Subject: Robot training cart for classrooms

Hello,

We equip technical schools. Their students read about industrial robots but seldom get to program one. We want a rolling cart with a small six-axis robot arm behind clear walls, and all its equipment on board, for lessons in picking, stacking and path tracing. We expect to sell 150 a year. It is a middle-priced product: schools compare prices, but they keep a cart for ten years.

The cart has to pass a doorway 950 mm wide and 2.0 m high and stand in a lift 1200 mm deep. It should weigh no more than 170 kg. The work surface should be 650 to 900 mm above the floor. A student who pushes at the top with 200 N must not tip it.

The arm should reach at least 450 mm from shoulder to wrist. It must carry 1 kg, tool included, centred 50 mm beyond the tool face. That face must follow ISO 9409-1-31.5-4-M5, so that schools can fit their own tools. Supply tools for 40 to 45 mm blocks and for smooth flat pieces.

Classrooms have a 120 V, 10 A socket and no compressed air. Opening the enclosure must cut the motors, and the arm must not fall when that happens. An emergency stop must be in reach from outside. The teaching pendant, 2 kg with its cable, needs a place to hang, and students will lean on it.

The maker is a small builder of laboratory furniture and training machines. At this volume it can pay for three or four simple moulds, and two fitters build each cart with hand tools.

Regards,
Purchasing, school equipment

---

**What the doorway and the arm leave each other**

The arm and the doorway pull against each other, so I settle the envelope first. I take a frame 813 wide, 1016 long and 1793 high. The arm stands on the centre line, 228 mm behind the middle, so most of the worktop lies in front of it.

The links are 275 and 270 mm, which gives 545 mm from shoulder to wrist. The wrist adds 63 and the gripper 83. At full stretch towards the door the fingertips stop 25 mm short of the door frame's inner face. Two 300 mm links would overrun it by 30 mm. Standing straight up, the arm ends 1710 mm above the floor, 40 mm below the undersides of the top rails. That sets the height of the walls.

The arm can still touch the side and rear panes. A cart wide enough to prevent that would not pass the doorway, so the controller must hold the arm inside software limits.

The heavy units go on the bottom shelf: controller 20 kg, compressor 12 kg, transformer 8 kg. The compressor stands 115 mm right of the middle to balance the controller and the door, which opens to the left. The middle shelf ends short of the compressor and carries a box of switches and lamps for the exercises.

**Frame and walls**

A welded steel frame would need a jig, paint and separate frames for the panes. I choose 40 x 40 aluminium profile with 8 mm slots. The rails are tapped M8 at their ends. Their screw heads hang in the posts' slots and are tightened through key holes, so two fitters can build the frame with hand tools. The same slots hold the panes.

The panes are 5 mm polycarbonate. The side panes slide down in rubber channels before the top rails go on, and have room to grow. The rear pane is held by seven screws through bushes in oversize holes, and comes off for service. With an open top a tall student could reach over at 1.79 m, so a roof of the same sheet closes it. It lies on the top rails, notched round the posts, and its fourteen screws pass through wider bushes that bridge the rails' slots. The shelves and the worktop are routed from 6 mm phenolic laminate. That is too thin to hold an arm, so a 10 mm aluminium plate under the worktop takes the foot's four M8 bolts and rests on two cross-bearers.

**Enough torque in a narrow arm**

The shoulder's worst case is the arm straight and level. With estimated masses for lower arm, elbow, forearm, wrist and load, the moment is 9.81 × (4.5 × 0.14 + 1.2 × 0.275 + 2.0 × 0.415 + 1.0 × 0.565 + 1.0 × 0.658) = 30 N m.

An 80 W motor at 3000 rpm gives 0.255 N m. Directly on a 100:1 strain wave reducer, at 70 % efficiency, that makes 18 N m, which is too little. It would also be too wide: reducer and braked motor in line would end 180 mm from the centre line. So I lay the shoulder and elbow motors across a bridge inside the lower arm and drive the reducers by toothed belts. The shoulder's 2:1 belt raises the torque to 35 N m, and the arm is only 176 mm wide over its covers.

The other axes:

- Elbow: 9.81 × (2.0 × 0.14 + 1.0 × 0.29 + 1.0 × 0.383) = 9.3 N m needed, 24 available from 80 W, a 1.4:1 belt and 100:1.
- Waist: gravity does not load it. Its 30 N m only accelerates the arm.
- Roll and bend: the load at 113 mm asks for 1.1 N m, plus a little for the wrist itself. The reducers allow 3.5.
- Twist: a load 50 mm off centre asks for 0.5 N m, against 1.8.

Each reducer has its own crossed roller bearing. At shoulder, elbow and bend a ball bearing on a hollow trunnion supports the other side. The trunnion has a loose pilot, so it does not fight the reducer for the axis. The bearings' moment ratings still have to be compared with the supplier's data.

The tightest joint in the load path is the reducer's hub. At the 70 N m peak its six M5 screws on a 27 mm circle must each hold 70 000 / (13.5 × 6) = 864 N by friction. A screw clamped at 7 kN holds about 1050 N, so the tightening torque matters. At the same peak the right cheek's web, 5 mm thick and counted without its rim, sees 70 000 × 46 / 170 000 = 19 MPa beside the reducer's bore, so casting sets the cheeks' walls, not strength.

**When the door opens**

A coded two-channel switch on the top rail faces its actuator on the door, 4 mm apart. It and the emergency stop go to the controller's safety inputs, which cut motor power and set the brakes. The 0.32 N m brakes hold 0.32 × 200 = 64 N m at the shoulder and 45 at the elbow, about twice and nearly five times the need. The pulleys between load and brake are keyed, because a set screw alone could slip.

The wrist has no brakes; they would add weight at the end of the arm. A loaded wrist may therefore sag when power goes. The arm must not fall, so the bend and roll motors must get brakes after all. The roll motor ends only 8 mm from the bend motor, so the forearm must be laid out anew to take them; the room for their wires in the roll axis and their share of the shoulder's moment have to be worked out. The emergency stop stands outside the left front post at worktop height, in plain view when the door is shut.

**Castings, covers and tools at 150 a year**

Base, turret, lower arm, elbow and forearm are hollow and carry several bores. Milling them from solid would waste most of the block, and die-casting dies would not pay. I make them as A356 sand castings with 1.5 mm stock on machined faces. The lower arm's four joint bores are finished in one set-up, and so are the forearm's two at the wrist. The forearm is heaviest round the roll reducer's seat, and the foundry will need chills there.

I spend three moulds: the arm cover, the forearm cover and the switch box. Each cover fits both sides of its link. The small valve cover is printed, because a fourth mould would save little. Brackets, lids and motor plates are laser-cut.

The gripper has two jaws, each over its own 18 mm piston. At 6 bar a piston gives 0.6 × 254 = 153 N, and after seal and spring I expect about 115 N a finger. The pads close to 36 mm and open to 51. A vacuum ejector with a bellows cup on the same body lifts flat pieces, so nobody changes tools during a lesson.

**Power, air and leads**

Motors, reducers, belts, bearings, valves and castors are bought, and so is the controller. It needs 230 V, hence the step-up transformer. Controller and compressor together draw (500 + 150) / 120 = 5.4 A, before losses.

The harness runs inside the arm: up through the hollow waist, through the left trunnions and on through the hollow roll axis. It is tied on both sides of every joint it passes, so each loop keeps its own slack. Turned sleeves with PTFE liners keep it off the spinning shafts: a 13 mm bundle in a 15.4 mm bore at the waist, 10 in 11 at the roll axis. The two leads to the twist motor flex most, so they lie in a spiral at the wrist and can be changed by themselves. Two hoses run outside, round the wrist to the tools.

**Building and servicing it**

The frame goes up level by level, with the heavy units lowered in before the shelves above them. The arm is built on the bench: forearm and wrist first, then waist, shoulder and elbow, then the shoulder's and elbow's motors and belts. Sliding motor mounts tension the belts. The finished arm is lowered through the open top and bolted down. Panes, top rails, door and roof follow. Later, the waist belt is reached from below through a covered 100 mm opening, the others under the arm's covers.

**Against the brief**

- Doorway: met. 861 mm wide over the emergency stop, 899 with a front brake pedal swung out, 1800 high over the roof's screws.
- Lift: met, 1079 mm over door handle and rear castors.
- Mass: 145 kg estimated, 5 of them for the roof, and perhaps 157 with every piece counted. To be weighed.
- Work surface: met, 774 mm.
- Tipping: with the castors turned inwards and the door swung right out to the left, the weight acts about 0.30 m inside the left wheels, so 145 × 9.81 × 0.30 / 1.80 = 237 N. Met on paper, to be tested.
- Reach: met, 545 mm.
- 1 kg load: torque met by the estimated masses, still without the wrist's brakes; the reducers' bearings are still to be checked. The tools weigh about half a kilo, which leaves half a kilo for the work.
- Tool face: met, with four M5 threads on a 31.5 mm circle, a 5 mm pin hole and a 20 mm recess.
- Blocks: met, 36 to 51 mm. Lifting flat pieces: to be tested. Path tracing: not met yet. The jaws cannot close on a pen, so a pen holder 40 to 45 mm wide has to be added.
- Supply: met in running, 5.4 of 10 A before losses, with air made on board. The current at switch-on is to be tested.
- Door cuts the motors: met. Arm does not fall: met for shoulder and elbow; not met for the wrist until it has brakes, and its sag is then to be tested.
- Emergency stop: met, its button is outside the walls, 768 mm above the floor.
- Pendant hook: in place, but its strength under a leaning student is not shown. The buyer has to name the force; the 4 mm steel neck and its two M5 screws must then be worked out for it, and the neck thickened if it falls short.
- Moulds: met, three. The patterns for the five castings come on top. Price: not costed; bought parts, castings and fitters' hours must be added up before release.
- Hand tools: enough for the screwed frame. The arm's bearings, pins and sleeves are pressed in, which takes a hand-lever press on the bench.
- Ten years' use: open. The lives of reducers, belts and moving leads have to be calculated from a school's yearly hours, which I must ask of the buyer.

One more weak spot remains. With the forearm rolled, the elbow's last 15° downwards would hit the lower arm, so I set the controller to stop it at 35° then, instead of 50°.

The model below still has a wrist without brakes and no pen holder. I will not release it for building until both are put right.

design.py (build123d, millimetres) builds the pieces and their assembly, and ends with product, the parts list, where each made piece names the folder of its shop programs. Its other words: bodies: what moves as one, the first standing still; joins: how the copies of a body hold; joints: a tree, each at 0 in the pose drawn; stops: copies that meet at the end of a range; loops: pins that close a linkage; couples: gears, screws, belts and cables; followers: pushed along until they touch; rolls: how it runs on the floor; springs: their two ends; cables: drawn only; order: each copy with the way it comes from, and how far; show: about six seconds of the product at work; along: threaded on before the wire is fixed; yearly: how many are made in a year; spec: the ratings, loads, sizes and flows of such a product; drives: what moves each axis; tools: tool points with their payload. Part 1 of 6:

FILE: design.py
"""Classroom robot cart: a six-axis arm in a clear, interlocked enclosure, over two equipment shelves."""

import math
from dataclasses import dataclass
from functools import cache

from build123d import *


# ---------------------------------------------------------------- faces and patterns
TOP = Plane.XY
UNDER = Plane(origin=(0, 0, 0), x_dir=(1, 0, 0), z_dir=(0, 0, -1))
RIGHT = Plane.YZ
LEFT = Plane(origin=(0, 0, 0), x_dir=(0, -1, 0), z_dir=(-1, 0, 0))
FRONT = Plane.XZ
REAR = Plane(origin=(0, 0, 0), x_dir=(-1, 0, 0), z_dir=(0, 1, 0))
CENTRE = [(0, 0)]
SIDES = (-1, 1)


def ring(pcd, count, first=0):
    angles = [math.radians(first + 360 * k / count) for k in range(count)]
    return [(pcd / 2 * math.cos(a), pcd / 2 * math.sin(a)) for a in angles]


def corners(x, y):
    return [(a * x, b * y) for a in SIDES for b in SIDES]


def row(pitch, count):
    return [pitch * (k - (count - 1) / 2) for k in range(count)]


def shifted(points, du, dv):
    return [(u + du, v + dv) for u, v in points]


def flipped(points):
    """The same places, seen from the opposite face."""
    return [(-u, v) for u, v in points]


# ---------------------------------------------------------------- screws
PITCH = {3: 0.5, 4: 0.7, 5: 0.8, 6: 1, 8: 1.25, 10: 1.5, 16: 1.5}
CLEAR = {3: 3.4, 4: 4.5, 5: 5.5, 6: 6.6, 8: 9}
TAP_DRILL = {3: 2.5, 4: 3.3, 5: 4.2, 6: 5, 8: 6.8, 10: 8.5}
CAP_HEAD = {3: (5.5, 2.5), 4: (7, 3), 5: (8.5, 4), 6: (10, 5), 8: (13, 6)}  # ISO 4762: head, key
BUTTON_HEAD = {3: (5.7, 1.65, 2), 4: (7.6, 2.2, 2.5), 5: (9.5, 2.75, 3), 8: (14, 4.4, 5)}  # ISO 7380: head, height, key
SINK_D = 11.2  # ISO 10642 M5
TAPPING_D, TAPPING_PILOT = 2.9, 2.3
LEAD = 0.5  # lead-in of seats and spigots
SPIGOT_PLAY, DOWEL_PRESS, BEARING_PRESS, PLASTIC_PRESS = 0.03, 0.02, 0.02, 0.1
JOURNAL_PLAY, TRUNNION_PLAY, SLEEVE_PRESS = 0.04, 0.1, 0.05
DRAFT, MOULD_DRAFT = 1.5, 1
CAST_WALL, BLEND = 4.5, 2
STOCK = 1.5  # left on cast faces that are machined

# ---------------------------------------------------------------- cart
CART_W, CART_L, CART_H = 813, 1016, 1793
PROFILE = 40  # 40 x 40 T-slot profile, slot 8
HALF = PROFILE / 2
SLOT_W, SLOT_LIP, SLOT_DEPTH, SLOT_ROOM, SLOT_FLOOR = 8.2, 4, 12, 20, 10
PROFILE_R, POST_R, PROFILE_SKIN = 2, 25, 2
EDGE_BREAK = 0.3  # on sawn ends that a hand can reach
KEY_HOLE = 6.5  # lets the key through a post to a rail's end screw
EARTH_WASHER = (8.4, 15, 0.8)  # DIN 6798 A; its teeth cut through the posts' anodising
CAP_T = 3
POST_X, POST_Y = (CART_W - PROFILE) / 2, (CART_L - PROFILE) / 2
INNER_X, INNER_Y = POST_X - HALF, POST_Y - HALF
FRAME_Z = 105
LOW_Z, MID_Z, WORK_Z, TOP_Z = FRAME_Z + PROFILE, 492, 768, CART_H - CAP_T  # tops of the rails
LEVELS = (LOW_Z, MID_Z, WORK_Z, TOP_Z)
DECK_T, DECK_INSET, DECK_GAP, ROUTER_R = 6, 1, 1.5, 3.5
SHELF_Z, TABLE_Z = LOW_Z + DECK_T, WORK_Z + DECK_T
MID_SHELF_END = 150
IO_LEAD_AT, STOP_LEAD_AT = MID_GROMMETS = [(40, 110), (-290, 110)]
BAY_Y = 275  # cross rail and uprights in front of the compressor bay
UPRIGHT_X, UPRIGHT_L = INNER_X - HALF, MID_Z - PROFILE - SHELF_Z
DECK_SCREW_X, DECK_SCREW_Y, MID_SCREW_Y = (-320, 0, 320), (-450, -150, 150, 450), (-450, -150, 125)
NUT_L, NUT_W, NUT_T, NUT_NECK = 20, 13.5, 5, 3
BRACKET_T, BRACKET_LEG, BRACKET_W, BRACKET_SLOT = 3, 32, 30, 10
ARM_Y = 228
ARM_PLATE = (200, 210, 10)  # under the worktop
ARM_PLATE_SCREWS = corners(80, 85)
BEARER_Y = sorted({ARM_Y + y for _, y in ARM_PLATE_SCREWS})
BEARER_Z, LOW_BEARER_Y = WORK_Z - ARM_PLATE[2], 70
SERVICE_AT, SERVICE_D, SERVICE_COVER = (0, 11), 100, (126, 106, 2)  # the way to the waist's belt and motor from below
SERVICE_SCREWS = shifted([(x, 0) for x in row(114, 2)], *SERVICE_AT)
GROMMET_AT, GROMMET_D, LEAD_HOLE = (0, 430), 70, (360, 461)
LEAD_CLIP_Y, EARTH_Z, LUG_T, LUG_BARREL, ANGLED_LUG = row(370, 3), 200, 0.8, (4, 8), 6
CORD_D, CORD_X, CORD_CLIP = 8, 265, (11, 12, 1.5)  # the mains cord's clip: screw to cord, width, thickness
CORD_SCREW = (CORD_X + CORD_CLIP[0], POST_Y)
STOP_BOX, STOP_AT, STOP_RISE = (44, 66, 50), (-432, -448), 40  # emergency stop: width, height, depth; its face; the button over the rail's underside
STOP_FLANGE, STOP_SCREWS, STOP_CLIP_Y = (56, 4), (12, 38), (-350, -150, 50)  # its foot's reach and thickness
MUSHROOM, STOP_STROKE = (40, 22), 4  # head, stem

CASTOR_PLATE_T, CASTOR_PLATE_OUT, CASTOR_PLATE_IN = 10, 10, 60
CASTOR_PLATE_SCREWS, CASTOR_AT = [(-48, 0), (0, -48)], (-20, -20)
CASTOR_H, CASTOR_TRAIL, WHEEL_D, WHEEL_W = FRAME_Z - CASTOR_PLATE_T, 22, 75, 32
FORK_TOP = CASTOR_H - 11

STRIP_T, STRIP_W, STRIP_OUT = 1.5, 15, 4
STRIP_FLOOR, STRIP_LIP, STRIP_PLAY, STRIP_GRIP = 2, 1, 0.2, 0.6
PANE_T, PANE_BITE, PANE_FOOT = 5, 8, SLOT_DEPTH - STRIP_FLOOR  # a pane stands on its bottom strip's floor and has room to grow in the other three
WORKTOP_W = 2 * (POST_X - DECK_GAP) - STRIP_W  # it lies between the side panes' strips
CLIP_Z, CLIP_L, CLIP_H, CLIP_IN, CLIP_OUT, CLIP_SEAT, CLIP_SCREW = (845, 1265, 1688), 28, 26, 7, 12, 6, 19
REAR_PANE_GAP, REAR_PANE_HOLE = 3, 9
PANE_BUSH = (20, 1.5, 7)  # flange, its thickness, collar
ROOF_BUSH, ROOF_HOLE = (24, 1.5, 12), 14  # its collar bridges a rail's slot

DOOR_OPEN, DOOR_MOST = 150, 205
DOOR_T, DOOR_GAP, LEAF_T = 20, 4, 3.2
DOOR_X0, DOOR_X1 = -INNER_X + 7, INNER_X - 5
DOOR_Z0, DOOR_Z1 = TABLE_Z + DOOR_GAP, TOP_Z - PROFILE - DOOR_GAP
DOOR_Y = -(CART_L - DOOR_T) / 2
DOOR_H, DOOR_RAIL_L = DOOR_Z1 - DOOR_Z0, DOOR_X1 - DOOR_X0 - 2 * PROFILE
STILE_L, DOOR_MID = DOOR_H - 2 * CAP_T, (DOOR_Z0 + DOOR_Z1) / 2
DOOR_PORT, DOOR_WELL, DOOR_SEAT, DOOR_GROOVE, DOOR_WALL = -2, 11, 11.5, (6, 4), 7.5
HINGE_X, HINGE_Y = -INNER_X + 3.5, -CART_L / 2 - 6
HINGE_Z, HINGE_H, HINGE_SCREWS = [DOOR_MID + z for z in row(288, 4)], 56, (-16, 16)
HANDLE_SCREWS, LATCH_SCREWS, LATCH_T = (-68, 68), (-17, 17), 18
KEEPER_T, KEEPER_LIP, KEEPER_LEAD = 2.5, 16, 1.8
SWITCH_X, SWITCH_SCREWS, ACTUATOR_SCREWS = 305, (-15, 15), (-26, 26)
SENSE_X, SENSE_Z, SENSE_GAP, SWITCH_HEAD = 287, 1732, 4, 32  # the switch's head and the shut door's actuator face each other on this line

HOOK_AT, HOOK_DROP, HOOK_T, HOOK_NECK, HOOK_W = (8 - POST_X, -322), 70, 4, 36, 58
HOOK_TOP, HOOK_LIP, HOOK_SCREWS, PRONG_SCREWS = 56, 50, (20, 44), (-40, -20)
PRONG, PRONG_X, PRONG_END, PRONG_TAP = (10, 15, 90), 23, -47, 8.5

CONTROLLER, CONTROLLER_AT, UNIT_FEET = (470, 420, 200), (-137, -390), 7
CONTROLLER_TABS = [(x, CONTROLLER_AT[1] + y) for x in (-POST_X, 112) for y in (14, 400)]
TRANSFORMER, TRANSFORMER_AT = (186, 225, 138), (277, -187)
TRANSFORMER_TABS = [(POST_X, 13), (170, -20)]
TRANSFORMER_FEET, TRANSFORMER_FOOT_D = [(x, 35) for x in row(140, 2)], 20  # under its front
COMPRESSOR_AT, COMPRESSOR_FEET = (115, 372), corners(120, 85)  # right of the middle, against the weight of controller and open door

NEST, NEST_AT, NEST_TURN = (160, 222, 20), (239, -54), 30
NEST_POCKETS = [(x, y) for x in row(73, 2) for y in row(73, 3)]
POCKET, POCKET_R, POCKET_LEAD, NEST_FLOOR = 47, 3.5, 5, 5
NEST_SCREWS = [NEST_POCKETS[0], NEST_POCKETS[-1]]
BLOCK, BLOCK_R, BLOCK_EDGE = 44, 4, 2

BOX, BOX_AT, BOX_WALL, BOX_FEET = (176, 160, 39), (120, -216), 2.5, 3
BOX_TOGGLES, BOX_BUTTONS, TOGGLE_HOLE, BUTTON_HOLE = [(x, -12) for x in row(20, 8)], [(x, 43) for x in row(26, 6)], 6.4, 8.4
BOX_LAMPS, LAMP_HOLE, BOX_GROMMET, GROMMET_HOLE = [(x, 26) for x in row(20, 8)], 4, (0, 11), 10
IO_CABLE_D, IO_CABLE_SQUEEZE = 6, 0.4  # its grommet is a strain relief that grips the sheath
TOGGLE_BODY, TOGGLE_PINS = (8, 13), (4.7, 1.9)  # a miniature toggle: its three pins' pitch and holes
BOX_FLOOR_T, BOX_BOSS, BOX_SPACER = 1.5, 6.2, 20
BOX_MOUNTS, CLINCH_NUT = corners(64, 66), (7.9, 2, 5.4, 0.9)  # M4: body and its height, shank and its length
BOARD_T, BOARD_HOLE = 1.6, 3.2
IO_BOARD, IO_BOARD_Z, IO_PLUG_AT = (168, 152), BOX_FLOOR_T + BOX_SPACER, (0, 62)
BOX_SCREWS, IO_BOARD_SCREWS = corners(78, 60), [(x, 14) for x in (-50, 0, 50)] + [(x, -34) for x in (-50, 0, 50)]
ENCODER_BOARD, ENCODER_BOARD_SCREWS, BOARD_PILLAR = (58, 36), corners(25, 14), 5
BOARD_IN, BOARD_ON, BOARD_CELL, BOARD_OUT = (0, 2), (-8, 12), (12, 12), [(x, -9) for x in row(14, 3)]  # its sockets


# ---------------------------------------------------------------- drives
@dataclass(frozen=True)
class Reducer:
    """A strain wave unit along z. The hub's face is at z = 0 and the housing begins at `gap`."""
    hub_d: float
    neck_d: float
    gap: float
    body_d: float
    length: float
    flange_d: float
    flange: tuple  # from, to
    rollers: tuple  # from, to
    cup_d: float
    shaft_d: float
    shaft: tuple  # from, to
    bore: float
    hub_m: int
    hub_depth: float
    hub_holes: tuple
    flange_m: int
    flange_holes: tuple


@dataclass(frozen=True)
class Motor:
    """A servo motor. The flange's face is at z = 0 and the shaft points to +z."""
    side: float
    pilot: tuple  # diameter, height
    pcd: float
    m: int
    flange_t: float
    stator: float
    brake: float
    encoder: float
    rotor_d: float
    shaft_d: float
    shaft_l: float

    @property
    def length(self):
        return self.stator + self.brake + self.encoder

    @property
    def taps(self):
        return ring(self.pcd, 2, 45)

    @property
    def holes(self):
        return ring(self.pcd, 2, 135)


@dataclass(frozen=True)
class Belt:
    pitch: float
    teeth: int
    wheel: int
    pinion: int

    def tip_d(self, teeth):
        return teeth * self.pitch / math.pi - 0.254 * self.pitch

    @property
    def centres(self):
        straight = (self.teeth - (self.wheel + self.pinion) / 2) * self.pitch
        step = (self.wheel - self.pinion) * self.pitch / math.pi
        return round((straight + math.sqrt(straight**2 - 2 * step**2)) / 4, 1)


WAIST_GEAR = Reducer(62, 40, 10, 63, 50, 80, (42, 50), (12, 22), 44, 25, (-25, 49), 19, 4, 9.5, tuple(ring(54, 6)), 4, tuple(ring(71, 6)))
ARM_GEAR = Reducer(38, 38, 3, 63, 37, 79, (30, 37), (5, 14), 44, 8, (17, 51), 0, 5, 10, tuple(ring(27, 6)), 4, tuple(ring(71, 6)))
ROLL_GEAR = Reducer(40, 37, 4, 48, 40, 65, (8, 14), (6, 12), 30, 20, (1, 55), 14, 3, 7.5, tuple(ring(31, 6)), 3, tuple(ring(57, 6)))
BEND_GEAR = Reducer(24, 24, 3, 40, 24, 54, (19, 24), (4.5, 9), 29, 5, (11, 40), 0, 3, 6.5, tuple(ring(16, 4, 45)), 3, tuple(ring(47, 4, 45)))
TWIST_GEAR = Reducer(22, 22, 3, 34, 22, 48, (8, 13), (4, 8), 21, 9, (11, 19), 5 + SPIGOT_PLAY, 3, 6.5, tuple(ring(13, 4)), 3, tuple(ring(41, 4, 45)))
WAIST_MOTOR = Motor(40, (30, 2.5), 46, 4, 8, 52, 0, 18, 22, 8, 20)
ARM_MOTOR = Motor(40, (30, 2.5), 46, 4, 8, 52, 40, 18, 22, 8, 20)
WRIST_MOTOR = Motor(25, (20, 2), 28, 3, 5, 44, 0, 14, 14, 5, 16)
TWIST_MOTOR = Motor(25, (20, 2), 28, 3, 4, 38, 0, 14, 14, 5, 11)
TWIST_MOTOR_TAPS = flipped(TWIST_MOTOR.holes)
WAIST_BELT, SHOULDER_BELT, ELBOW_BELT = Belt(3, 53, 36, 20), Belt(3, 99, 40, 20), Belt(3, 107, 28, 20)
ROLL_BELT, BEND_BELT = Belt(2, 54, 40, 20), Belt(2, 107, 30, 20)
BELT_W, PULLEY_HUB, PULLEY_FACE, SHAFT_FLAT, SET_SCREW_L = 6, 5, 8, 0.5, 4
BELT_LINE = PULLEY_HUB + PULLEY_FACE / 2  # from a pulley's hub end
WAIST_PINION_AT, ARM_PINION_AT, SMALL_PINION_AT = 7, 8, 3  # from the motor's flange
KEYED_D, KEY, KEY_SEAT, KEY_WAY, KEY_END = 8, (2, 10), 1.2, 1, 6  # DIN 6885 A: side and length, depth in shaft and hub, middle from the shaft's end
REAR_SOCKET, ANGLED_PLUG = (18, 14, 4), (8, 7, 12)  # on the braked motors; on the twist motor
MOTOR_PLATE, MOTOR_PLATE_SLOTS, TENSION = (72, 42, 4), [(-29, -12), (29, -12)], 4
BEND_PLATE, BEND_PLATE_SLOTS = (27, 50, 2), [(0, -19), (0, 19)]

# ---------------------------------------------------------------- arm
SHOULDER_H, LOWER_ARM_L, FOREARM_L, WRIST_L = 245, 275, 270, 63

FOOT_D, FOOT_T, FOOT_SEAT, FOOT_SPOT = 185, 10, 8.5, 20
FOOT_BOLTS = [p for p in ring(160, 6, 30) if abs(p[0]) > 1]
FOOT_DOWELS, DOWEL_D = [(0, -80), (80, 0)], 6
FOOT_RECESS = (28, 15, 3)  # round the front dowel
COLUMN_D, COLUMN_TOP_D, BASE_H = 114, 108, 152
BULGE, PLUG_BOX = (88, 67, 107), (104, 120, 80)  # width, reach behind the axis, height
PLUG_WINDOW, PLUG_FRAME, PLUG_TAP = (80, 70), 12, 7.5
PLUG_PLATE_SCREWS = [(x, z) for x in (-44.5, 44.5) for z in (14, 64)]
WAIST_FLOOR, WAIST_SEAT, WAIST_SPOT, WAIST_HOLE = 97, 105, 88, 44  # the bulkhead
WAIST_PILLAR = 20
WAIST_MOTOR_Z = WAIST_FLOOR - WAIST_PILLAR - MOTOR_PLATE[2]
WAIST_PILLARS = shifted(MOTOR_PLATE_SLOTS, 0, WAIST_BELT.centres)
EARTH_AT = (-37, 0)  # under the bulkhead
STOP_LUG, STOP_PAD = (7, 42), (6, 12, 5)  # the lug's half angle and inner radius
STOP_TRACK, STOP_TRACK_R = (100, 13), 1.6  # the pin's way, milled with the reducer's pilot: diameter, depth
STOP_PIN, STOP_PIN_AT = (8, 26), 44.8  # meets a pad at 161.4 degrees
ZERO_MARK = (52, 6)  # a flat on base and turret, which a straight edge lines up
ZERO_PIN, ZERO_PIN_AT, WRIST_ZERO_PIN, WRIST_ZERO_AT, ZERO_DEPTH = 4, 36, 3, 26, 13  # a setting pin passes both links when the axis is at zero
ZERO_NOTCH, ROLL_NOTCH, TWIST_NOTCH = 3, (3, 1.5), (2, 4)  # width; travel and depth of the notches that line up at zero
PLUG_PLATE_T, PLUG_PLATE_W, PLUG_PLATE_H, TRAY_W, TRAY_Z, TRAY_END = 3, 98, 76, 68, 2, 78
POWER_AT, POWER_FLANGE, POWER_SHELL, POWER_BACK, POWER_PLUG = (15, 45), (44.5, 4), (35, 14), 16, (45, 48)  # circular connector, shell size 23
POWER_SCREWS = corners(18.25, 18.25)
SIGNAL_AT, SIGNAL_D, SIGNAL_PLUG, AIR_INLET, AIR_INLET_D, AIR_PLUG = (-24, 53), 16, (22, 30), (-24, 26), 8, (12, 14)
LOWER_BUNDLE, UPPER_BUNDLE, WRIST_LEAD = 13, 10, 3  # the harness, tied tight, below and above the braked motors; a lead to the wrist
TIES = {  # cable posts: height, and the tie's loop as it is drawn tight
    "Base": (25, LOWER_BUNDLE), "Turret": (18.5, LOWER_BUNDLE), "Shoulder": (4, LOWER_BUNDLE), "Lower arm": (6, UPPER_BUNDLE), "Elbow": (20, UPPER_BUNDLE),
    "Forearm": (25, UPPER_BUNDLE), "Wrist": (12, 2 * WRIST_LEAD),
}
TIE_STUD, TIE_W = 5, 4
BASE_BOARD_Y, BATTERY_Y, BATTERY_SCREWS = 98, 90, (-30.5, 30.5)
BATTERY_LID, BATTERY_WINDOW, BATTERY_LID_SCREWS = (90, 30, 4), (72, 21), (-40.5, 40.5)
BATTERY_Z = PLUG_BOX[2] + 2  # the lid's seat
CELL_D, CELL_L, CELL_Z, HOLDER_T = 14.5, 50.5, 9, 1.5  # IEC size AA

BARREL_D, BARREL_HALF = 90, 55.5
BARREL_ROOM = (80, -44, 25)  # diameter, from, to
GEAR_POCKET, GEAR_SEAT_X, PILOT_DEPTH = 66, 33, 2
BEARING, BEARING_SHOULDER = (30, 42, 7), 38.5  # 6806
BEARING_SEAT = (BEARING[1] - BEARING_PRESS, BEARING[2])  # N7
BARREL_POST, BARREL_EARTH = (0, -6), (0, 6)  # between the hub screws, in line with the trunnion's bore
NECK_Z = BASE_H + 1 - SHOULDER_H
NECK = [(53.5, NECK_Z), (51, -52), (42, -8)]  # radius, height
NECK_FLOOR, NECK_HOLE, NECK_TAP = 16, 34, 9.5
HUMP, HUMP_Z = (88, 76, 34), -72  # width, reach, height
TURRET_BACK = 50  # the seat of its hatch's cover
BUFFER, BUFFER_STUD, BACK_BUFFERS, FRONT_BUFFERS = (16, 8), 6, [(-20, 63), (20, 63)], [(-16, -23), (16, -23)]  # on the hump; under the bridge
WAIST_SLEEVE, ROLL_SLEEVE = (18, 16, 77, 44, 4), (13.2, 11.6, 58, 22, 3)  # outside, bore, length, flange, its thickness
SLEEVE_GAP = 0.3  # between a sleeve's flange and the reducer
LINER_T, LINER_SLIT = 0.3, 0.8

CHEEK_W, CHEEK_IN, CHEEK_SEAT, CHEEK_OUT, CHEEK_RIM, CHEEK_EDGE = 92, 57, 63, 72, 4, 3
BRIDGE = [(0, 71), (38, 72.5), (44, 84), (44, 98), (28, 180), (0, 181)]  # half thickness, height
BRIDGE_WINDOW = (44, 79, 174)
SHOULDER_MOTOR_Z, ELBOW_MOTOR_Z = SHOULDER_BELT.centres, LOWER_ARM_L - ELBOW_BELT.centres
ARM_MOTOR_SCREWS = [p for z in (SHOULDER_MOTOR_Z, ELBOW_MOTOR_Z) for p in shifted(MOTOR_PLATE_SLOTS, 0, z)]
MOTOR_SEAT, SEAT_ROOM, MILLED_R = (76, 78, 175), 1.5, 5.5
ARM_AXES = [(0, 0), (0, LOWER_ARM_L)]
COVER_H, COVER_R, COVER_WALL, COVER_SEAT, COVER_POST, COVER_WELL = 16, 14, 2.5, 3, 9.6, 6.2
COVER_SCREWS, COVER_TAP = shifted(corners(40, 85), 0, LOWER_ARM_L / 2), 7.5
TRUNNION = (60, 4, 44, 24)  # flange, its thickness, pilot, bore
TRUNNION_SCREWS = ring(52, 4, 45)
CHEEK_TIE_Z, CHEEK_EARTH, EARTH_SEAT = (58, 217), (32, 100), 18  # on the left cheek

ELBOW_NOSE, ELBOW_BACK = (66, 48.5), (58, 47)  # diameter, reach
ROLL_SEAT_Y, ELBOW_WALL_Y, ELBOW_WAY, ELBOW_HATCH = 47, 41.5, 16, 42
ELBOW_COVER_T, ELBOW_COVER_SCREWS, ELBOW_TAP = 2, ring(50, 4, 45), 5.5
ROLL_PIN, ROLL_PIN_AT, ROLL_PIN_OUT, ROLL_PIN_DEPTH = (4, 12), 26.8, 3, 11
STOP_RING, STOP_RING_PLAY = (66.6, 58.8, 3), 0.25  # outside, bore, thickness
STOP_DOG, STOP_TAB, STOP_SWING = (5, 24.6), (5, 37), 13.5  # the dog's width and inner radius; the tab's half angle and outer radius

FORE_HALF, FORK_IN, FORK_ROOT = 42, 36, 212
FORE_REAR, FORE_REAR_R, FORE_NOSE_R = 92, 40, 34
FORE_BOSS, FORE_TAP = (76, 49), 7  # diameter, its face ahead of the elbow; depth of the threads
FORE_ROOM, FORE_WALL = (72, 203), 4
FORE_WINDOW, ROLL_WINDOW = (132, 40, 40), (-98, 28, 34)  # for the leads on the left and the roll belt on the right: place, length, height
FORE_TIE_Y, WRIST_TIE_Y, TIE_BOSS = -124, -227, 12
FORE_TIE_Z = -TIES["Forearm"][0] - UPPER_BUNDLE / 2
FORE_EARTH, EARTH_TAP = (-207.5, -25), 6.5
WRIST_PLUG_AT, WRIST_SOCKET, WRIST_PLUG = (-190, 25), (9, 4, 20), (7, 8)  # its screw; side, from, to; side, length in the socket and out of it
BEND_MOTOR_Y, BEND_WINDOW = BEND_BELT.centres - FOREARM_L, (29, 28)
ROLL_MOTOR_Y = -110
PAD, PAD_Y, PAD_Z = (72, 116), -146, 42
HATCH, HATCH_Y = (52, 90), -149
HATCH_SCREWS = [(x, y) for x in (-31, 31) for y in (-116, -196)]
ROLL_BRACKET_T, ROLL_BRACKET_SCREWS, ROLL_BRACKET_END = 2, [(0, -97), (16, -97)], -91.5
ROLL_BRACKET = [(-8, 46), (-8, 24), (9, 14), (9, -14), (37, -14), (37, 14), (24, 24), (24, 46)]
FORE_COVER_SCREWS = [(y, s * z) for y, z in ((-100, 27), (-232, 24)) for s in SIDES]
CROWN, FORE_COVER_R, FORE_COVER_WALL, FORE_COVER_SEAT = (68.5, -345, 2500), 9, 2, 3  # apex x, apex y, radius
FORE_BOARD_Y = -191
VALVE_COVER_H, VALVE_COVER_R = 8, 5
VALVE, VALVE_AT, VALVE_SCREWS, VALVE_PORTS = (48, 32, 12), (-8, -146), [(-14, -11), (14, 11)], (-7, 7)

WRIST_HALF, WRIST_R, WRIST_NOSE, NOSE_TAP = 34.5, 33, (48, 38), 6.5
BEND_SEAT_X, BEND_WALL_X, BEND_POCKET, TWIST_ROOM_END = 23, 18, 42, 24
WRIST_BEARING, WRIST_SHOULDER = (17, 26, 5), 23.5  # 6803
WRIST_BEARING_SEAT = (WRIST_BEARING[1] - BEARING_PRESS, WRIST_BEARING[2])  # N7
WRIST_TRUNNION, WRIST_TRUNNION_SCREWS = (43, 3, 27, 14), ring(35, 3, 90)
LEAD_CLAMP, LEAD_CLAMP_X, LEAD_CLAMP_SLIT, LEAD_SQUEEZE = (23.2, 6, 12, 23), -23, 2, 0.3  # flange and its length, nose, whole length; its inner face
LEAD_CLAMP_SCREW, LEAD_CLAMP_DIMPLE, LEAD_CLAMP_MOUTH = (LEAD_CLAMP_X - LEAD_CLAMP[1] / 2, 0), (4.2, 1), 4
WRIST_COIL = (17.5, -52.5, -59)  # the leads' spiral: its radius, and the planes of its two turns
TWIST_SEAT_Y = WRIST_NOSE[1] + TWIST_GEAR.flange[1]
PLUG_WAY, PLUG_WAY_X = 11, -17  # the twist motor slides in with its plug on

# The tool face is ISO 9409-1-31.5-4-M5.
FLANGE_D, FLANGE_RECESS, FLANGE_PCD, FLANGE_PIN = 40, (20, 6), 31.5, 5
FLANGE_PIN_DEPTH, FLANGE_PIN_DRILL, TOOL_DOWEL_L = 7.5, (4.8, 8.2), 14  # the pin hole is H7 and blind, and the tool shuts the dowel in
FLANGE_T = WRIST_L - TWIST_SEAT_Y + PILOT_DEPTH
FLANGE_SCREWS, FLANGE_PIN_AT, FLANGE_WELL = ring(FLANGE_PCD, 4, 45), [(FLANGE_PCD / 2, 0)], (6, 3)
ADAPTER, ADAPTER_SPIGOT, ADAPTER_WELL = (90, 36, 11), 4, (9.5, 5.5)
PIN_SLOT = (FLANGE_PIN + SPIGOT_PLAY, 1, 7)  # width, travel, depth; the spigot centres and the pin only clocks
GRIPPER, GRIPPER_LID, GRIPPER_SCREWS, LID_WINDOW = (84, 36, 28), 3, corners(30, 14.5), (59, 17)
LID_SCREWS, LID_TAP = [(0, -14.5), (0, 14.5)], 7
HAND_DOWELS, HAND_DOWEL, HAND_DOWEL_OUT = [(-26, 0), (26, 0)], (3, 10), 4  # the first in a hole, the second in a slot
GUIDE, GUIDE_R, GUIDE_PLAY, LID_PLAY = (68, 22, 22), 3.5, 0.05, 0.1  # the jaws' way, their play a side and under the lid before anodising
GUIDE_FLOOR, BORE_Z = GRIPPER[2] - GUIDE[2], GRIPPER[2] - GUIDE[2] / 2
JAW_STROKE, JAW_HEAD, JAW_TOP, JAW_SCREWS, JAW_TAP = 7.5, (18, 16, 3), 37, [(5.5, 0), (13, 0)], 6  # closed, the jaws meet in the middle
JAW_L, JAW_BORE, JAW_CORNER, JAW_TONGUE = GUIDE[0] / 2 - JAW_STROKE, (18, 15), 3.6, (8, 5.5)
PISTON_L, PISTON_SEAT, PISTON_PORT, PISTON_WAY, PISTON_LOCK = 22.5, 7.5, 6, 2, (4, 16, 4.2)  # lock groove: place, diameter, width
PISTON_SEAT_D = 19  # wider than the seal, which passes the set screw's hole without touching
SEAT_PLAY, NOSE_PLAY = 0.06, 0.3  # only its seal touches the jaw, which the guide alone leads
O_RING, O_RING_GROOVE = (14, 2), (19.5, 14.6, 2.65)
BRANCH, BRANCH_AT, TEE_L, ELBOW_L = (8, 14), 7.5, 20, 12  # the pistons' fittings
DISC, DISC_PIN, DISC_PIN_R, DISC_PLAY = (21, 3), (3, 8), 7.5, 0.3  # keeps the jaws centred; it turns on a pin, clear of its pocket's wall
DISC_PIVOT = (DISC_PIN[0], 5)  # it ends below the guide's floor
DISC_SWING = math.degrees(math.asin(JAW_STROKE / 2 / DISC_PIN_R))
JAW_SPRING, SPRING_SEAT, SPRING_Z = (9, 0.9, 11, 45), (9.5, 9), BORE_Z + 2  # outside, wire, coils, free length
SPRING_L = 2 * (JAW_STROKE + SPRING_SEAT[1])
FINGER_BASE, FINGER_BLADE, FINGER_REACH, FINGER_HEEL = (38, 22, 8), (19, 8), 35, 1  # the blade: its face on the jaw, its thickness
FINGER_PAD, FINGER_SEAT, FINGER_PLAY = (20, 20, 1), 1.5, 0.06  # a pocket in the finger fits over the jaw's head
EJECTOR, EJECTOR_AT, EJECTOR_SCREWS, CUP_D, CUP_DROP = (44, 20, 18), 18, (-15, 15), 44, 98
EJECTOR_PORT, EJECTOR_NOSE, AIR_STUD = EJECTOR[1] - 7, EJECTOR[1] + 16, 4  # both ports are M5
CUP_HOLDER, CUP_NIPPLE, CUP_BARB, CUP_LIP = (15, 14), (10, 5), (11.4, 3), 38  # the lip fits the flat of a block


# ================================================================ features
DOWN = (Align.CENTER, Align.CENTER, Align.MAX)
UP = (Align.CENTER, Align.CENTER, Align.MIN)


def round_boss(face, points, d, height, mode=Mode.ADD):
    with Locations(face), Locations(*points):
        Cylinder(d / 2, height, align=UP, mode=mode)


def flared_boss(face, points, d, height, mode=Mode.ADD):
    """Widens away from its face by a mould's draft."""
    with Locations(face), Locations(*points):
        Cone(d / 2, d / 2 + height * math.tan(math.radians(MOULD_DRAFT)), height, align=UP, mode=mode)


def holes(face, points, d, depth, lead=0):
    """Flat-ended holes that go down from a face, with a 45 degree lead-in."""
    with Locations(face), Locations(*points):
        Cylinder(d / 2, depth, align=DOWN, mode=Mode.SUBTRACT)
        if lead:
            Cone(d / 2, d / 2 + lead, lead, align=DOWN, mode=Mode.SUBTRACT)


def blind_taps(face, points, m, depth):
    """Threads with the drilled room and the drill's point below them."""
    drilled, core = depth + 2 * PITCH[m], TAP_DRILL[m]
    holes(face, points, m, depth)
    holes(face, points, core, drilled)
    with Locations(face.offset(-drilled)), Locations(*points):
        Cone(0, core / 2, core / 2 / math.tan(math.radians(59)), align=DOWN, mode=Mode.SUBTRACT)


def sunk_holes(face, points, depth):
    holes(face, points, CLEAR[5], depth, lead=(SINK_D - CLEAR[5]) / 2)


def slab(x, y, z, mode=Mode.ADD):
    """A box between two values on each axis."""
    with Locations((sum(x) / 2, sum(y) / 2, sum(z) / 2)):
        Box(abs(x[1] - x[0]), abs(y[1] - y[0]), abs(z[1] - z[0]), mode=mode)


def pad(face, points, length, width, radius, height, taper=0, mode=Mode.ADD):
    """Rounded rectangles raised from a face; a negative height goes into it."""
    with BuildSketch(face) as outline, Locations(*points):
        RectangleRounded(length, width, radius)
    extrude(outline.sketch, amount=height, taper=taper, mode=mode)


def slots(face, points, d, travel, depth, turn=0):
    with BuildSketch(face) as outline, Locations(*points):
        SlotCenterToCenter(travel, d, rotation=turn)
    extrude(outline.sketch, amount=-depth, mode=Mode.SUBTRACT)


def zero_notch(face, d, size):
    """In the top of a round rim."""
    slots(face, [(0, d / 2)], ZERO_NOTCH, *size, turn=90)


def turned(profile, mode=Mode.ADD):
    """Revolves (radius, z) corners about Z."""
    with BuildSketch(Plane.XZ) as half:
        with BuildLine():
            Polyline(*profile, close=True)
        make_face()
    revolve(half.sketch, axis=Axis.Z, mode=mode)


def hexagon(z, across_flats, height, mode=Mode.ADD):
    with BuildSketch(TOP.offset(z)) as outline:
        RegularPolygon(across_flats / 2, 6, major_radius=False)
    extrude(outline.sketch, amount=height, mode=mode)


def two_circles(a, a_r, b, b_r):
    """The outline round two circles whose centres lie on the x axis."""
    lean = math.asin((a_r - b_r) / (b - a))
    du, dv = math.sin(lean), math.cos(lean)
    with BuildSketch() as outline:
        with BuildLine():
            Polyline((a + a_r * du, -a_r * dv), (b + b_r * du, -b_r * dv), (b + b_r * du, b_r * dv), (a + a_r * du, a_r * dv), close=True)
        make_face()
        for centre, radius in ((a, a_r), (b, b_r)):
            with Locations((centre, 0)):
                Circle(radius)
    return outline.sketch


def wedge(half_angle, inner, outer):
    """The corners of a lug with radial flanks, on the -y side of its axis."""
    flank = [ring(2 * radius, 1, half_angle - 90)[0] for radius in (outer, inner)]
    return [*flank, *flipped(flank[::-1])]


def bent_strip(middle, thickness, width):
    """Sheet along a middle line in YZ, bent with an inner radius of one thickness."""
    with BuildSketch(RIGHT) as section:
        with BuildLine():
            FilletPolyline(*middle, radius=1.5 * thickness)
        trace(line_width=thickness)
    extrude(section.sketch, amount=width / 2, both=True)


def blend(casting, radius=BLEND):
    """Rounds the seam that the last feature made."""
    fillet(casting.edges(Select.NEW), radius)


def edges_at(part, axis, end):
    """The outer edges of the first (0) or last (-1) face along an axis."""
    return part.faces().sort_by(axis)[end].outer_wire().edges()


def open_edges(part, end, covered, axes=(Axis.X,)):
    """The edges of a profile's first (0) or last (-1) end that stand out past what covers it, those of its hollows too."""
    edges = part.faces().sort_by(Axis.Z)[end].edges()
    return edges.filter_by(lambda edge: max(edge.center().dot(axis.direction) for axis in axes) > covered + EDGE_BREAK / 2)


# ================================================================ standard parts
def screw_shank(m, length, start=0):
    tip = min(0.12 * m, 0.6)
    turned([(0, start), (m / 2, start), (m / 2, tip - length), (m / 2 - tip, -length), (0, -length)])


@cache
def make_cap_screw(m, length):
    head, key = CAP_HEAD[m]
    with BuildPart() as screw:
        screw_shank(m, length)
        turned([(0, 0), (head / 2, 0), (head / 2, 0.9 * m), (head / 2 - 0.08 * m, m), (0, m)])
        hexagon(0.45 * m, key, m, Mode.SUBTRACT)
    return screw.part


@cache
def make_button_screw(m, length):
    head, height, key = BUTTON_HEAD[m]
    with BuildPart() as screw:
        screw_shank(m, length)
        with BuildSketch(Plane.XZ):
            with BuildLine():
                Polyline((0.22 * head, height), (0, height), (0, 0), (head / 2, 0), (head / 2, 0.15 * height))
                RadiusArc((0.22 * head, height), (head / 2, 0.15 * height), 0.45 * head)
            make_face()
        revolve(axis=Axis.Z)
        hexagon(0.35 * height, key, height, Mode.SUBTRACT)
    return screw.part


@cache
def make_sunk_screw(length):
    with BuildPart() as screw:
        screw_shank(5, length)
        turned([(0, 0), (SINK_D / 2, 0), (2.5, 2.5 - SINK_D / 2), (0, 2.5 - SINK_D / 2)])
        hexagon(-2.2, 3, 3, Mode.SUBTRACT)
    return screw.part


@cache
def make_set_screw(m, length):
    with BuildPart() as screw:
        screw_shank(m, length)
        hexagon(-m / 2, m / 2, m, Mode.SUBTRACT)
    return screw.part


@cache
def make_tapping_screw(length):
    with BuildPart() as screw:
        screw_shank(TAPPING_D, length)
        turned([(0, 0), (2.8, 0), (2.8, 1.4), (1.9, 2.3), (0, 2.3)])
        slab((-1.4, 1.4), (-0.3, 0.3), (1, 3), Mode.SUBTRACT)
        slab((-0.3, 0.3), (-1.4, 1.4), (1, 3), Mode.SUBTRACT)
    return screw.part


@cache
def make_nut(m, across_flats, height):
    with BuildPart() as nut:
        hexagon(0, across_flats, height)
        holes(TOP.offset(height), CENTRE, m, height)
    return nut.part


@cache
def make_lock_nut():
    """ISO 7040 M5."""
    with BuildPart() as nut:
        hexagon(0, 8, 4.7)
        turned([(0, 4.7), (3.75, 4.7), (3.2, 6.2), (0, 6.2)])
        holes(TOP.offset(6.2), CENTRE, 5, 6.2)
    return nut.part


@cache
def make_dowel(d, length):
    with BuildPart() as dowel:
        round_boss(TOP, CENTRE, d, length)
        chamfer(dowel.edges().filter_by(GeomType.CIRCLE), d / 10)
    return dowel.part


@cache
def make_ring(bore, outside, height):
    """A washer or spacer."""
    with BuildPart() as spacer:
        round_boss(TOP, CENTRE, outside, height)
        holes(TOP.offset(height), CENTRE, bore, height)
    return spacer.part


@cache
def make_clinch_nut():
    body, height, shank, length = CLINCH_NUT
    with BuildPart() as nut:
        round_boss(TOP, CENTRE, body, height)
        round_boss(UNDER, CENTRE, shank, length)
        holes(TOP.offset(height), CENTRE, 4, height + length)
    return nut.part


@cache
def make_key():
    """It lies along z, with its underside at x = 0."""
    side, length = KEY
    with BuildPart() as key:
        with BuildSketch(LEFT):
            SlotOverall(length, side, rotation=90)
        extrude(amount=side)
    return key.part


@cache
def make_slot_nut():
    """Its origin lies in the profile's face, with x along the slot."""
    with BuildPart() as nut:
        slab((-NUT_L / 2, NUT_L / 2), (-NUT_W / 2, NUT_W / 2), (-SLOT_LIP - NUT_T, -SLOT_LIP))
        chamfer(edges_at(nut, Axis.Z, 0).filter_by(Axis.X), 1.5)
        slab((-NUT_L / 2, NUT_L / 2), (-3.9, 3.9), (-SLOT_LIP, NUT_NECK - SLOT_LIP))
        holes(TOP, CENTRE, 5, SLOT_DEPTH)
    return nut.part


@cache
def make_pillar(m, across_flats, height, stud):
    with BuildPart() as pillar:
        hexagon(0, across_flats, height)
        screw_shank(m, stud)
        holes(TOP.offset(height), CENTRE, m, min(height - 0.5, 2 * m))
    return pillar.part


@cache
def make_bearing_ring(size, outer):
    """One ring of a sealed ball bearing; the outer one carries the seals and balls."""
    bore, outside, width = size
    part_line = bore + 0.32 * (outside - bore)
    with BuildPart() as race:
        round_boss(TOP, CENTRE, outside if outer else part_line, width)
        holes(TOP.offset(width), CENTRE, part_line + 0.1 if outer else bore, width)
    return race.part


@cache
def make_grommet(d, wall):
    with BuildPart() as grommet:
        turned([(0.35 * d, 2), (d / 2 + 2.5, 2), (d / 2 + 2.5, 0), (d / 2, 0), (d / 2, -wall), (d / 2 + 1.5, -wall), (d / 2 + 1.5, -wall - 1.5),
                (0.35 * d, -wall - 1.5)])
    return grommet.part


@cache
def make_snap_bush(d, wall):
    """Lines a bore that cables pass; its barb catches behind the wall."""
    with BuildPart() as bush:
        turned([(d / 2 - 0.6, 1), (d / 2 + 2.5, 1), (d / 2 + 2.5, 0), (d / 2, 0), (d / 2, -wall), (d / 2 + 0.8, -wall), (d / 2 - 0.2, -wall - 2),
                (d / 2 - 1.2, -wall - 2), (d / 2 - 1.2, 0.4)])
    return bush.part


def make_strain_relief(d, wall, grip_d):
    """Its two halves close on a cable as they go into the hole, and its barb catches behind the wall. They are drawn as one"""
    with BuildPart() as relief:
        turned([(grip_d / 2, 3), (d / 2 + 2.5, 3), (d / 2 + 2.5, 0), (d / 2, 0), (d / 2, -wall), (d / 2 + 0.5, -wall), (d / 2 - 0.5, -wall - 4),
                (grip_d / 2, -wall - 4)])
    return relief.part


def make_earth_lug(m, d):
    """A ring terminal; its crimp barrel points to +y."""
    barrel_d, barrel_l = LUG_BARREL
    with BuildPart() as lug:
        round_boss(TOP, CENTRE, d, LUG_T)
        slab((-1.5, 1.5), (0, d / 2 + barrel_l), (0, LUG_T))
        round_boss(REAR.offset(d / 2 + 1), [(0, barrel_d / 2 + 0.2)], barrel_d, barrel_l)
        holes(TOP.offset(LUG_T), CENTRE, CLEAR[m], LUG_T)
    return lug.part


@cache
def make_angled_lug():
    """An M4 ring terminal whose barrel stands up beside the screw, on its +y side."""
    barrel_d, barrel_l = LUG_BARREL
    with BuildPart() as lug:
        round_boss(TOP, CENTRE, 2 * barrel_d, LUG_T)
        slab((-1.5, 1.5), (0, ANGLED_LUG), (0, LUG_T))
        round_boss(TOP, [(0, ANGLED_LUG)], barrel_d, barrel_l)
        holes(TOP.offset(LUG_T), CENTRE, CLEAR[4], LUG_T)
    return lug.part


@cache
def make_cable_clip():
    """Its two barbed legs snap behind a slot's lips; x runs along the slot."""
    leg, stand_off = SLOT_W / 2, INNER_X - LEAD_HOLE[0]
    half = [(7, 1.5), (7, 0), (leg, 0), (leg, -SLOT_LIP), (leg + 0.5, -SLOT_LIP), (leg - 0.4, -SLOT_LIP - 2), (leg - 1, -SLOT_LIP - 2), (leg - 1, 0)]
    with BuildPart() as clip:
        with BuildSketch(RIGHT):
            Polygon(*half[::-1], *flipped(half), align=None)
            with Locations((0, stand_off / 2 + 0.5)):
                Rectangle(3, stand_off - 1)
            with Locations((0, stand_off)):
                Circle(3.3)
                Circle(2.1, mode=Mode.SUBTRACT)
        extrude(amount=5, both=True)
    return clip.part


def make_cord_clip():
    """A P-clip; the cord runs along y beside its screw."""
    reach, width, t = CORD_CLIP
    with BuildPart() as clip:
        slab((-reach, width / 2), (-width / 2, width / 2), (0, 2 * t))
        round_boss(FRONT.offset(-width / 2), [(-reach, CORD_D / 2 + t)], CORD_D + 2 * t, width)
        holes(FRONT.offset(width / 2), [(-reach, CORD_D / 2 + t)], CORD_D, width)
        holes(TOP.offset(2 * t), CENTRE, CLEAR[5], 2 * t)
    return clip.part


def make_cable_post(height, loop):
    """A stand-off with a tie round the leads, which run along y."""
    middle = [(0, height + loop / 2)]
    with BuildPart() as post:
        hexagon(0, 5.5, height)
        screw_shank(3, TIE_STUD)
        round_boss(FRONT.offset(-TIE_W / 2), middle, loop + 2, TIE_W)
        holes(FRONT.offset(TIE_W), middle, loop, 2 * TIE_W)
    return post.part


def make_wrist_socket():
    """Its screw is at the origin, and its plug comes from +y."""
    (side, start, end), (plug_side, depth) = WRIST_SOCKET, WRIST_PLUG
    with BuildPart() as socket:
        slab((-side / 2, side / 2), (start, end), (0, side))
        slab(row(plug_side, 2), (end - depth, end), ((side - plug_side) / 2, (side + plug_side) / 2), Mode.SUBTRACT)
        slab((-1, 1), (end - 2, end), (side, side + 0.6))
        pad(TOP, [(0, start / 2)], side, side + start, 2, HOLDER_T)
        holes(TOP.offset(HOLDER_T), CENTRE, CLEAR[3], HOLDER_T)
    return socket.part


def make_wrist_plug():
    """Its latch hooks behind a nib on the socket."""
    (side, length), (roof, _, mouth) = WRIST_PLUG, WRIST_SOCKET
    top, latch = (roof + side) / 2, row(side / 2, 2)
    with BuildPart() as plug:
        slab((-side / 2, side / 2), (mouth - length, mouth + length), (top - side, top))
        slab(latch, (mouth + 3, mouth + 5), (top, roof + 1))
        slab(latch, (mouth - 4, mouth + length), (roof + 0.7, roof + 1.5))
        slab(latch, (mouth - 4, mouth - 2.1), (roof + 0.1, roof + 1))
    return plug.part


# ================================================================ drives
def shaft_flat(d, z):
    slab((d / 2 - SHAFT_FLAT, d), (-d, d), z, Mode.SUBTRACT)


def key_seat(shaft_end):
    """Opposite the flat."""
    slots(LEFT.offset(KEYED_D / 2), [(0, shaft_end - KEY_END)], KEY[0], KEY[1] - KEY[0], KEY_SEAT, turn=90)


@cache
def make_gear_housing(gear):
    """The housing with the circular spline and the input's bearing cover."""
    start, end = gear.rollers
    seat, cup, cover = gear.body_d / 2 - 2.5, gear.cup_d / 2, gear.length - 3
    mouth = TWIST_MOTOR.pilot[0] / 2 if gear is TWIST_GEAR else gear.shaft_d / 2 + 0.03
    body, flange = (gear.body_d - SPIGOT_PLAY) / 2, (gear.flange_d - SPIGOT_PLAY) / 2  # h7 pilots, drawn at their smallest size
    with BuildPart() as housing:
        turned([(gear.neck_d / 2 + 0.3, gear.gap), (body - LEAD, gear.gap), (body, gear.gap + LEAD), (body, gear.length),
                (mouth, gear.length), (mouth, cover + 0.8),
                (cup + 0.1, cover + 0.8), (cup + 0.1, cover - 7), (max(cup + 1.5, gear.neck_d / 2 + 0.3), cover - 7),
                (max(cup + 1.5, gear.neck_d / 2 + 0.3), end), (seat, end), (seat, start), (gear.neck_d / 2 + 0.3, start)])
        turned([(body - 1, gear.flange[0]), (flange, gear.flange[0]), (flange, gear.flange[1]), (body - 1, gear.flange[1])])
        holes(TOP.offset(gear.flange[1]), gear.flange_holes, CLEAR[gear.flange_m], gear.flange[1] - gear.flange[0])
        if gear is TWIST_GEAR:
            holes(TOP.offset(gear.length), TWIST_MOTOR_TAPS, TWIST_MOTOR.m, 6)
    return housing.part


@cache
def make_gear_rollers(gear):
    """The crossed roller bearing between hub and housing."""
    start, end = gear.rollers
    inner, outer = gear.neck_d / 2 + 0.03, gear.body_d / 2 - 2.5
    with BuildPart() as rollers:
        turned([(inner, start), (outer, start), (outer, end), (inner, end), (inner, (start + end) / 2 + 1.2), (inner + 1.2, (start + end) / 2),
                (inner, (start + end) / 2 - 1.2)])
    return rollers.part

@cache
def make_gear_hub(gear):
    """The output hub with the flexspline's thin cup."""
    start, end = gear.rollers
    neck, cup, middle, face_t = gear.neck_d / 2, gear.cup_d / 2, (start + end) / 2, gear.gap - 0.5
    inner, pilot = gear.shaft_d / 2 + 0.03 if gear.shaft[0] < end else 0, (gear.hub_d - SPIGOT_PLAY) / 2
    with BuildPart() as hub:
        turned([(inner, 0), (pilot - LEAD, 0), (pilot, LEAD), (pilot, face_t), (inner, face_t)])
        turned([(inner, face_t), (neck, face_t), (neck, middle - 1.2), (neck + 1.2, middle), (neck, middle + 1.2), (neck, end + 0.5), (cup, end + 0.5),
                (cup, gear.length - 3),
                (cup - 0.5, gear.length - 3), (cup - 0.5, end + 1.5), (inner, end + 1.5)])
        holes(UNDER, gear.hub_holes, gear.hub_m, gear.hub_depth)
    return hub.part


@cache
def make_gear_input(gear):
    """The wave generator on its shaft."""
    # Its ellipse is drawn round
    start, end = gear.shaft
    with BuildPart() as wave:
        round_boss(TOP.offset(start), CENTRE, gear.shaft_d, end - start)
        round_boss(TOP.offset(gear.length - 9), CENTRE, gear.cup_d - 1.1, 6.7)
        if gear.bore:
            holes(TOP.offset(gear.length + end), CENTRE, gear.bore, gear.length + end - start)
        if gear is TWIST_GEAR:
            slab((-3, SHAFT_FLAT - gear.bore / 2), (-2, 2), gear.shaft)  # the D-bore slides onto the motor's flat, with retaining compound
        else:
            shaft_flat(gear.shaft_d, (start, start + 13) if start < 0 else (end - 13, end))
        if gear.shaft_d == KEYED_D:
            key_seat(end)
    return wave.part


def motor_body(motor, start, length):
    with BuildSketch(TOP.offset(start)) as section:
        Rectangle(motor.side, motor.side)
        Circle(0.66 * motor.side, mode=Mode.INTERSECT)
        with PolarLocations(motor.pcd / 2 + 5, 2, start_angle=135):
            SlotCenterToCenter(10, CAP_HEAD[motor.m][0] + 0.6, mode=Mode.SUBTRACT)
    extrude(section.sketch, amount=-length)


@cache
def make_motor_stator(motor):
    with BuildPart() as stator:
        with BuildSketch():
            Rectangle(motor.side, motor.side)
            Circle(0.66 * motor.side, mode=Mode.INTERSECT)
        extrude(amount=-motor.flange_t)
        motor_body(motor, -motor.flange_t, motor.stator - motor.flange_t)
        round_boss(TOP, CENTRE, motor.pilot[0] - SPIGOT_PLAY, motor.pilot[1])
        holes(TOP.offset(motor.pilot[1]), CENTRE, motor.shaft_d + 0.06, motor.length)
        holes(TOP.offset(-motor.flange_t), CENTRE, motor.rotor_d + 0.6, motor.stator - motor.flange_t - 5)
        holes(TOP, motor.holes, CLEAR[motor.m], motor.flange_t)
        holes(TOP, motor.taps, motor.m, motor.flange_t)
    return stator.part


@cache
def make_motor_rotor(motor):
    with BuildPart() as rotor:
        round_boss(TOP.offset(6 - motor.length), CENTRE, motor.shaft_d, motor.length - 6 + motor.shaft_l)
        round_boss(TOP.offset(5.1 - motor.stator), CENTRE, motor.rotor_d, motor.stator - motor.flange_t - 5.2)
        round_boss(TOP.offset(6 - motor.length), CENTRE, 0.5 * motor.side, 1)
        if motor.brake:
            round_boss(TOP.offset(-motor.stator - 10), CENTRE, 0.7 * motor.side, 3)
        shaft_flat(motor.shaft_d, (motor.pilot[1] + 0.5, motor.shaft_l))
        if motor.shaft_d == KEYED_D:
            key_seat(motor.shaft_l)
    return rotor.part


@cache
def make_motor_brake(motor):
    with BuildPart() as brake:
        motor_body(motor, -motor.stator, motor.brake)
        holes(TOP.offset(-motor.stator), CENTRE, motor.shaft_d + 2, motor.brake)
        holes(TOP.offset(-motor.stator - 6.7), CENTRE, 0.7 * motor.side + 2, 3.6)
    return brake.part


@cache
def make_motor_encoder(motor):
    """The encoder's cap, with the keyed sockets for power and signals: at its side, or at its back on the braked motors, which lie in the bridge."""
    start, half = motor.encoder - motor.length, motor.side / 2
    with BuildPart() as encoder:
        round_boss(UNDER.offset(-start), CENTRE, 0.85 * motor.side, motor.encoder)
        if motor.brake:
            pad(UNDER.offset(motor.length), CENTRE, *REAR_SOCKET[:2], 1, REAR_SOCKET[2])
        else:
            slab((-half, -0.55 * half), (-0.45 * half, 0.45 * half), (-motor.length, start))
        if motor is TWIST_MOTOR:
            out, width, length = ANGLED_PLUG
            slab((-half - out, -half), (-width / 2, width / 2), (-motor.length, length - motor.length))
        holes(TOP.offset(start), CENTRE, 0.5 * motor.side + 1, motor.encoder - 2)
    return encoder.part


@cache
def make_pulley(belt, teeth, bore):
    """Hub first, then the teeth. Motor pulleys have flanges."""
    tip, hub_d = belt.tip_d(teeth), bore + 2 * (SET_SCREW_L - SHAFT_FLAT) + 1
    with BuildPart() as pulley:
        with BuildSketch(TOP.offset(PULLEY_HUB)):
            Circle(tip / 2)
            with PolarLocations(tip / 2 - 0.08 * belt.pitch, teeth):
                Circle(0.3 * belt.pitch, mode=Mode.SUBTRACT)
        extrude(amount=PULLEY_FACE)
        round_boss(TOP, CENTRE, hub_d, PULLEY_HUB)
        if teeth == belt.pinion:
            for z in (PULLEY_HUB, PULLEY_HUB + PULLEY_FACE - 0.7):
                round_boss(TOP.offset(z), CENTRE, tip + 3.5, 0.7)
        holes(UNDER, CENTRE, bore, PULLEY_HUB + PULLEY_FACE, lead=0.3)
        holes(RIGHT.offset(hub_d / 2), [(0, PULLEY_HUB / 2)], 3, hub_d / 2)
        if bore == KEYED_D:
            slab((-bore / 2 - KEY_WAY, 0), (-KEY[0] / 2, KEY[0] / 2), (0, PULLEY_HUB + PULLEY_FACE), Mode.SUBTRACT)
    return pulley.part


@cache
def make_belt(belt):
    # Only the belt's back is drawn, without its teeth
    wheel, pinion, back = belt.tip_d(belt.wheel) / 2, belt.tip_d(belt.pinion) / 2, 0.4 * belt.pitch
    with BuildPart() as band:
        with BuildSketch():
            add(two_circles(0, wheel + back, belt.centres, pinion + back))
            add(two_circles(0, wheel, belt.centres, pinion), mode=Mode.SUBTRACT)
        extrude(amount=BELT_W / 2, both=True)
    return band.part


# ================================================================ arm: base
def base_block(size, inset=0, beyond=0):
    """A drafted block that stands behind the column."""
    width, reach, height = size
    pad(TOP, [(0, (reach + beyond - inset) / 2)], width - 2 * inset, reach + beyond - inset, 9 - inset, height - inset, taper=DRAFT)


@cache
def base_skin(beyond=0):
    with BuildPart() as skin:
        turned([(0, 0), (FOOT_D / 2, 0), (FOOT_D / 2 - 0.3, FOOT_T), (COLUMN_D / 2, FOOT_T), (COLUMN_TOP_D / 2, BASE_H), (0, BASE_H)])
        rims = skin.edges().filter_by(GeomType.CIRCLE).filter_by_position(Axis.Z, FOOT_T, FOOT_T).sort_by(SortBy.RADIUS)
        fillet(rims[0], 3)
        pad(TOP.offset(FOOT_T), FOOT_DOWELS[:1], *FOOT_RECESS[:2], 7, -FOOT_RECESS[2], taper=20, mode=Mode.SUBTRACT)
        with BuildPart():
            base_block(BULGE)
            fillet(faces().sort_by(Axis.Z)[-1].edges(), 4)
        with BuildPart():
            base_block(PLUG_BOX, beyond=4)
            fillet(faces().sort_by(Axis.Z)[-1].edges(), 3)
        pad(TOP.offset(PLUG_BOX[2]), [(0, BATTERY_Y)], BATTERY_LID[0] + 2, BATTERY_LID[1] + 2, 5, BATTERY_Z + beyond - PLUG_BOX[2], taper=10)
    return skin.part


@cache
def base_room():
    low, high, top = COLUMN_D / 2 - CAST_WALL, WAIST_SEAT + PILOT_DEPTH, STOP_TRACK[0] / 2 - STOCK
    with BuildPart() as room:
        turned([(0, 0), (low, 0), (low - 2, WAIST_FLOOR - STOCK), (WAIST_HOLE / 2 - 2, WAIST_FLOOR - STOCK), (WAIST_HOLE / 2 - 2, high), (top, high),
                (top, BASE_H), (0, BASE_H)])
        fillet(room.edges().filter_by(GeomType.CIRCLE).filter_by_position(Axis.Z, 1, BASE_H - 1).filter_by(lambda e: e.radius > WAIST_HOLE), 3)
        with BuildSketch(TOP.offset(high)):
            Polygon(*wedge(*STOP_LUG, COLUMN_D), align=None)
            offset(amount=STOCK)
        extrude(amount=BASE_H - high, dir=(0, 0, 1), mode=Mode.SUBTRACT)
        for size, wall in (((*BULGE[:2], WAIST_FLOOR - STOCK + 4), 4), ((PLUG_BOX[0], PLUG_BOX[1] - PLUG_FRAME + CAST_WALL, PLUG_BOX[2]), CAST_WALL)):
            with BuildPart():
                base_block(size, inset=wall)
                fillet(faces().sort_by(Axis.Z)[-1].edges(), 2.5)
        slab((-PLUG_WINDOW[0] / 2, PLUG_WINDOW[0] / 2), (BULGE[1], PLUG_BOX[1] + 6), (0, PLUG_WINDOW[1]))
    return room.part


def stop_track():
    with BuildSketch() as track:
        Circle(STOP_TRACK[0] / 2)
        Polygon(*wedge(*STOP_LUG, COLUMN_D), align=None, mode=Mode.SUBTRACT)
        fillet(track.vertices().group_by(Axis.Y)[0], STOP_TRACK_R)
    return track.sketch


def make_base():
    with BuildPart() as base:
        add(base_skin())
        add(base_room(), mode=Mode.SUBTRACT)
        split(bisect_by=REAR.offset(PLUG_BOX[1]), keep=Keep.BOTTOM)
        slab((-COLUMN_D, COLUMN_D), (-COLUMN_D, -ZERO_MARK[0]), (BASE_H - ZERO_MARK[1], BASE_H), Mode.SUBTRACT)
        extrude(TOP.offset(BASE_H) * stop_track(), amount=-STOP_TRACK[1], mode=Mode.SUBTRACT)
        pad(TOP.offset(BATTERY_Z), [(0, BATTERY_Y)], *BATTERY_WINDOW, MILLED_R, -10, mode=Mode.SUBTRACT)
        holes(TOP.offset(BATTERY_Z), [(x, BATTERY_Y) for x in BATTERY_LID_SCREWS], 3, 10)
        round_boss(TOP.offset(FOOT_SEAT), FOOT_BOLTS, FOOT_SPOT, 3, Mode.SUBTRACT)
        holes(TOP.offset(FOOT_SEAT), FOOT_BOLTS, CLEAR[8], FOOT_SEAT)
        holes(UNDER, [(x, -y) for x, y in FOOT_DOWELS], DOWEL_D, FOOT_T, lead=LEAD)
        holes(TOP.offset(WAIST_FLOOR), CENTRE, WAIST_SPOT, 3)
        seat = TOP.offset(WAIST_SEAT + PILOT_DEPTH)
        holes(seat, CENTRE, WAIST_GEAR.hub_d, PILOT_DEPTH, lead=LEAD)
        holes(seat, CENTRE, WAIST_HOLE, 12)
        holes(seat, WAIST_GEAR.hub_holes, CLEAR[4], 12)
        holes(seat, [*WAIST_PILLARS, EARTH_AT], 4, 12)
        blind_taps(REAR.offset(PLUG_BOX[1]), PLUG_PLATE_SCREWS, 3, PLUG_TAP)
    return base.part


PLUG_PLATE_LINE = [(PLUG_BOX[1] + PLUG_PLATE_T / 2, PLUG_PLATE_H), (PLUG_BOX[1] + PLUG_PLATE_T / 2, TRAY_Z + PLUG_PLATE_T / 2),
                   (TRAY_END, TRAY_Z + PLUG_PLATE_T / 2)]
TRAY_TAPS = shifted(ENCODER_BOARD_SCREWS, 0, BASE_BOARD_Y)
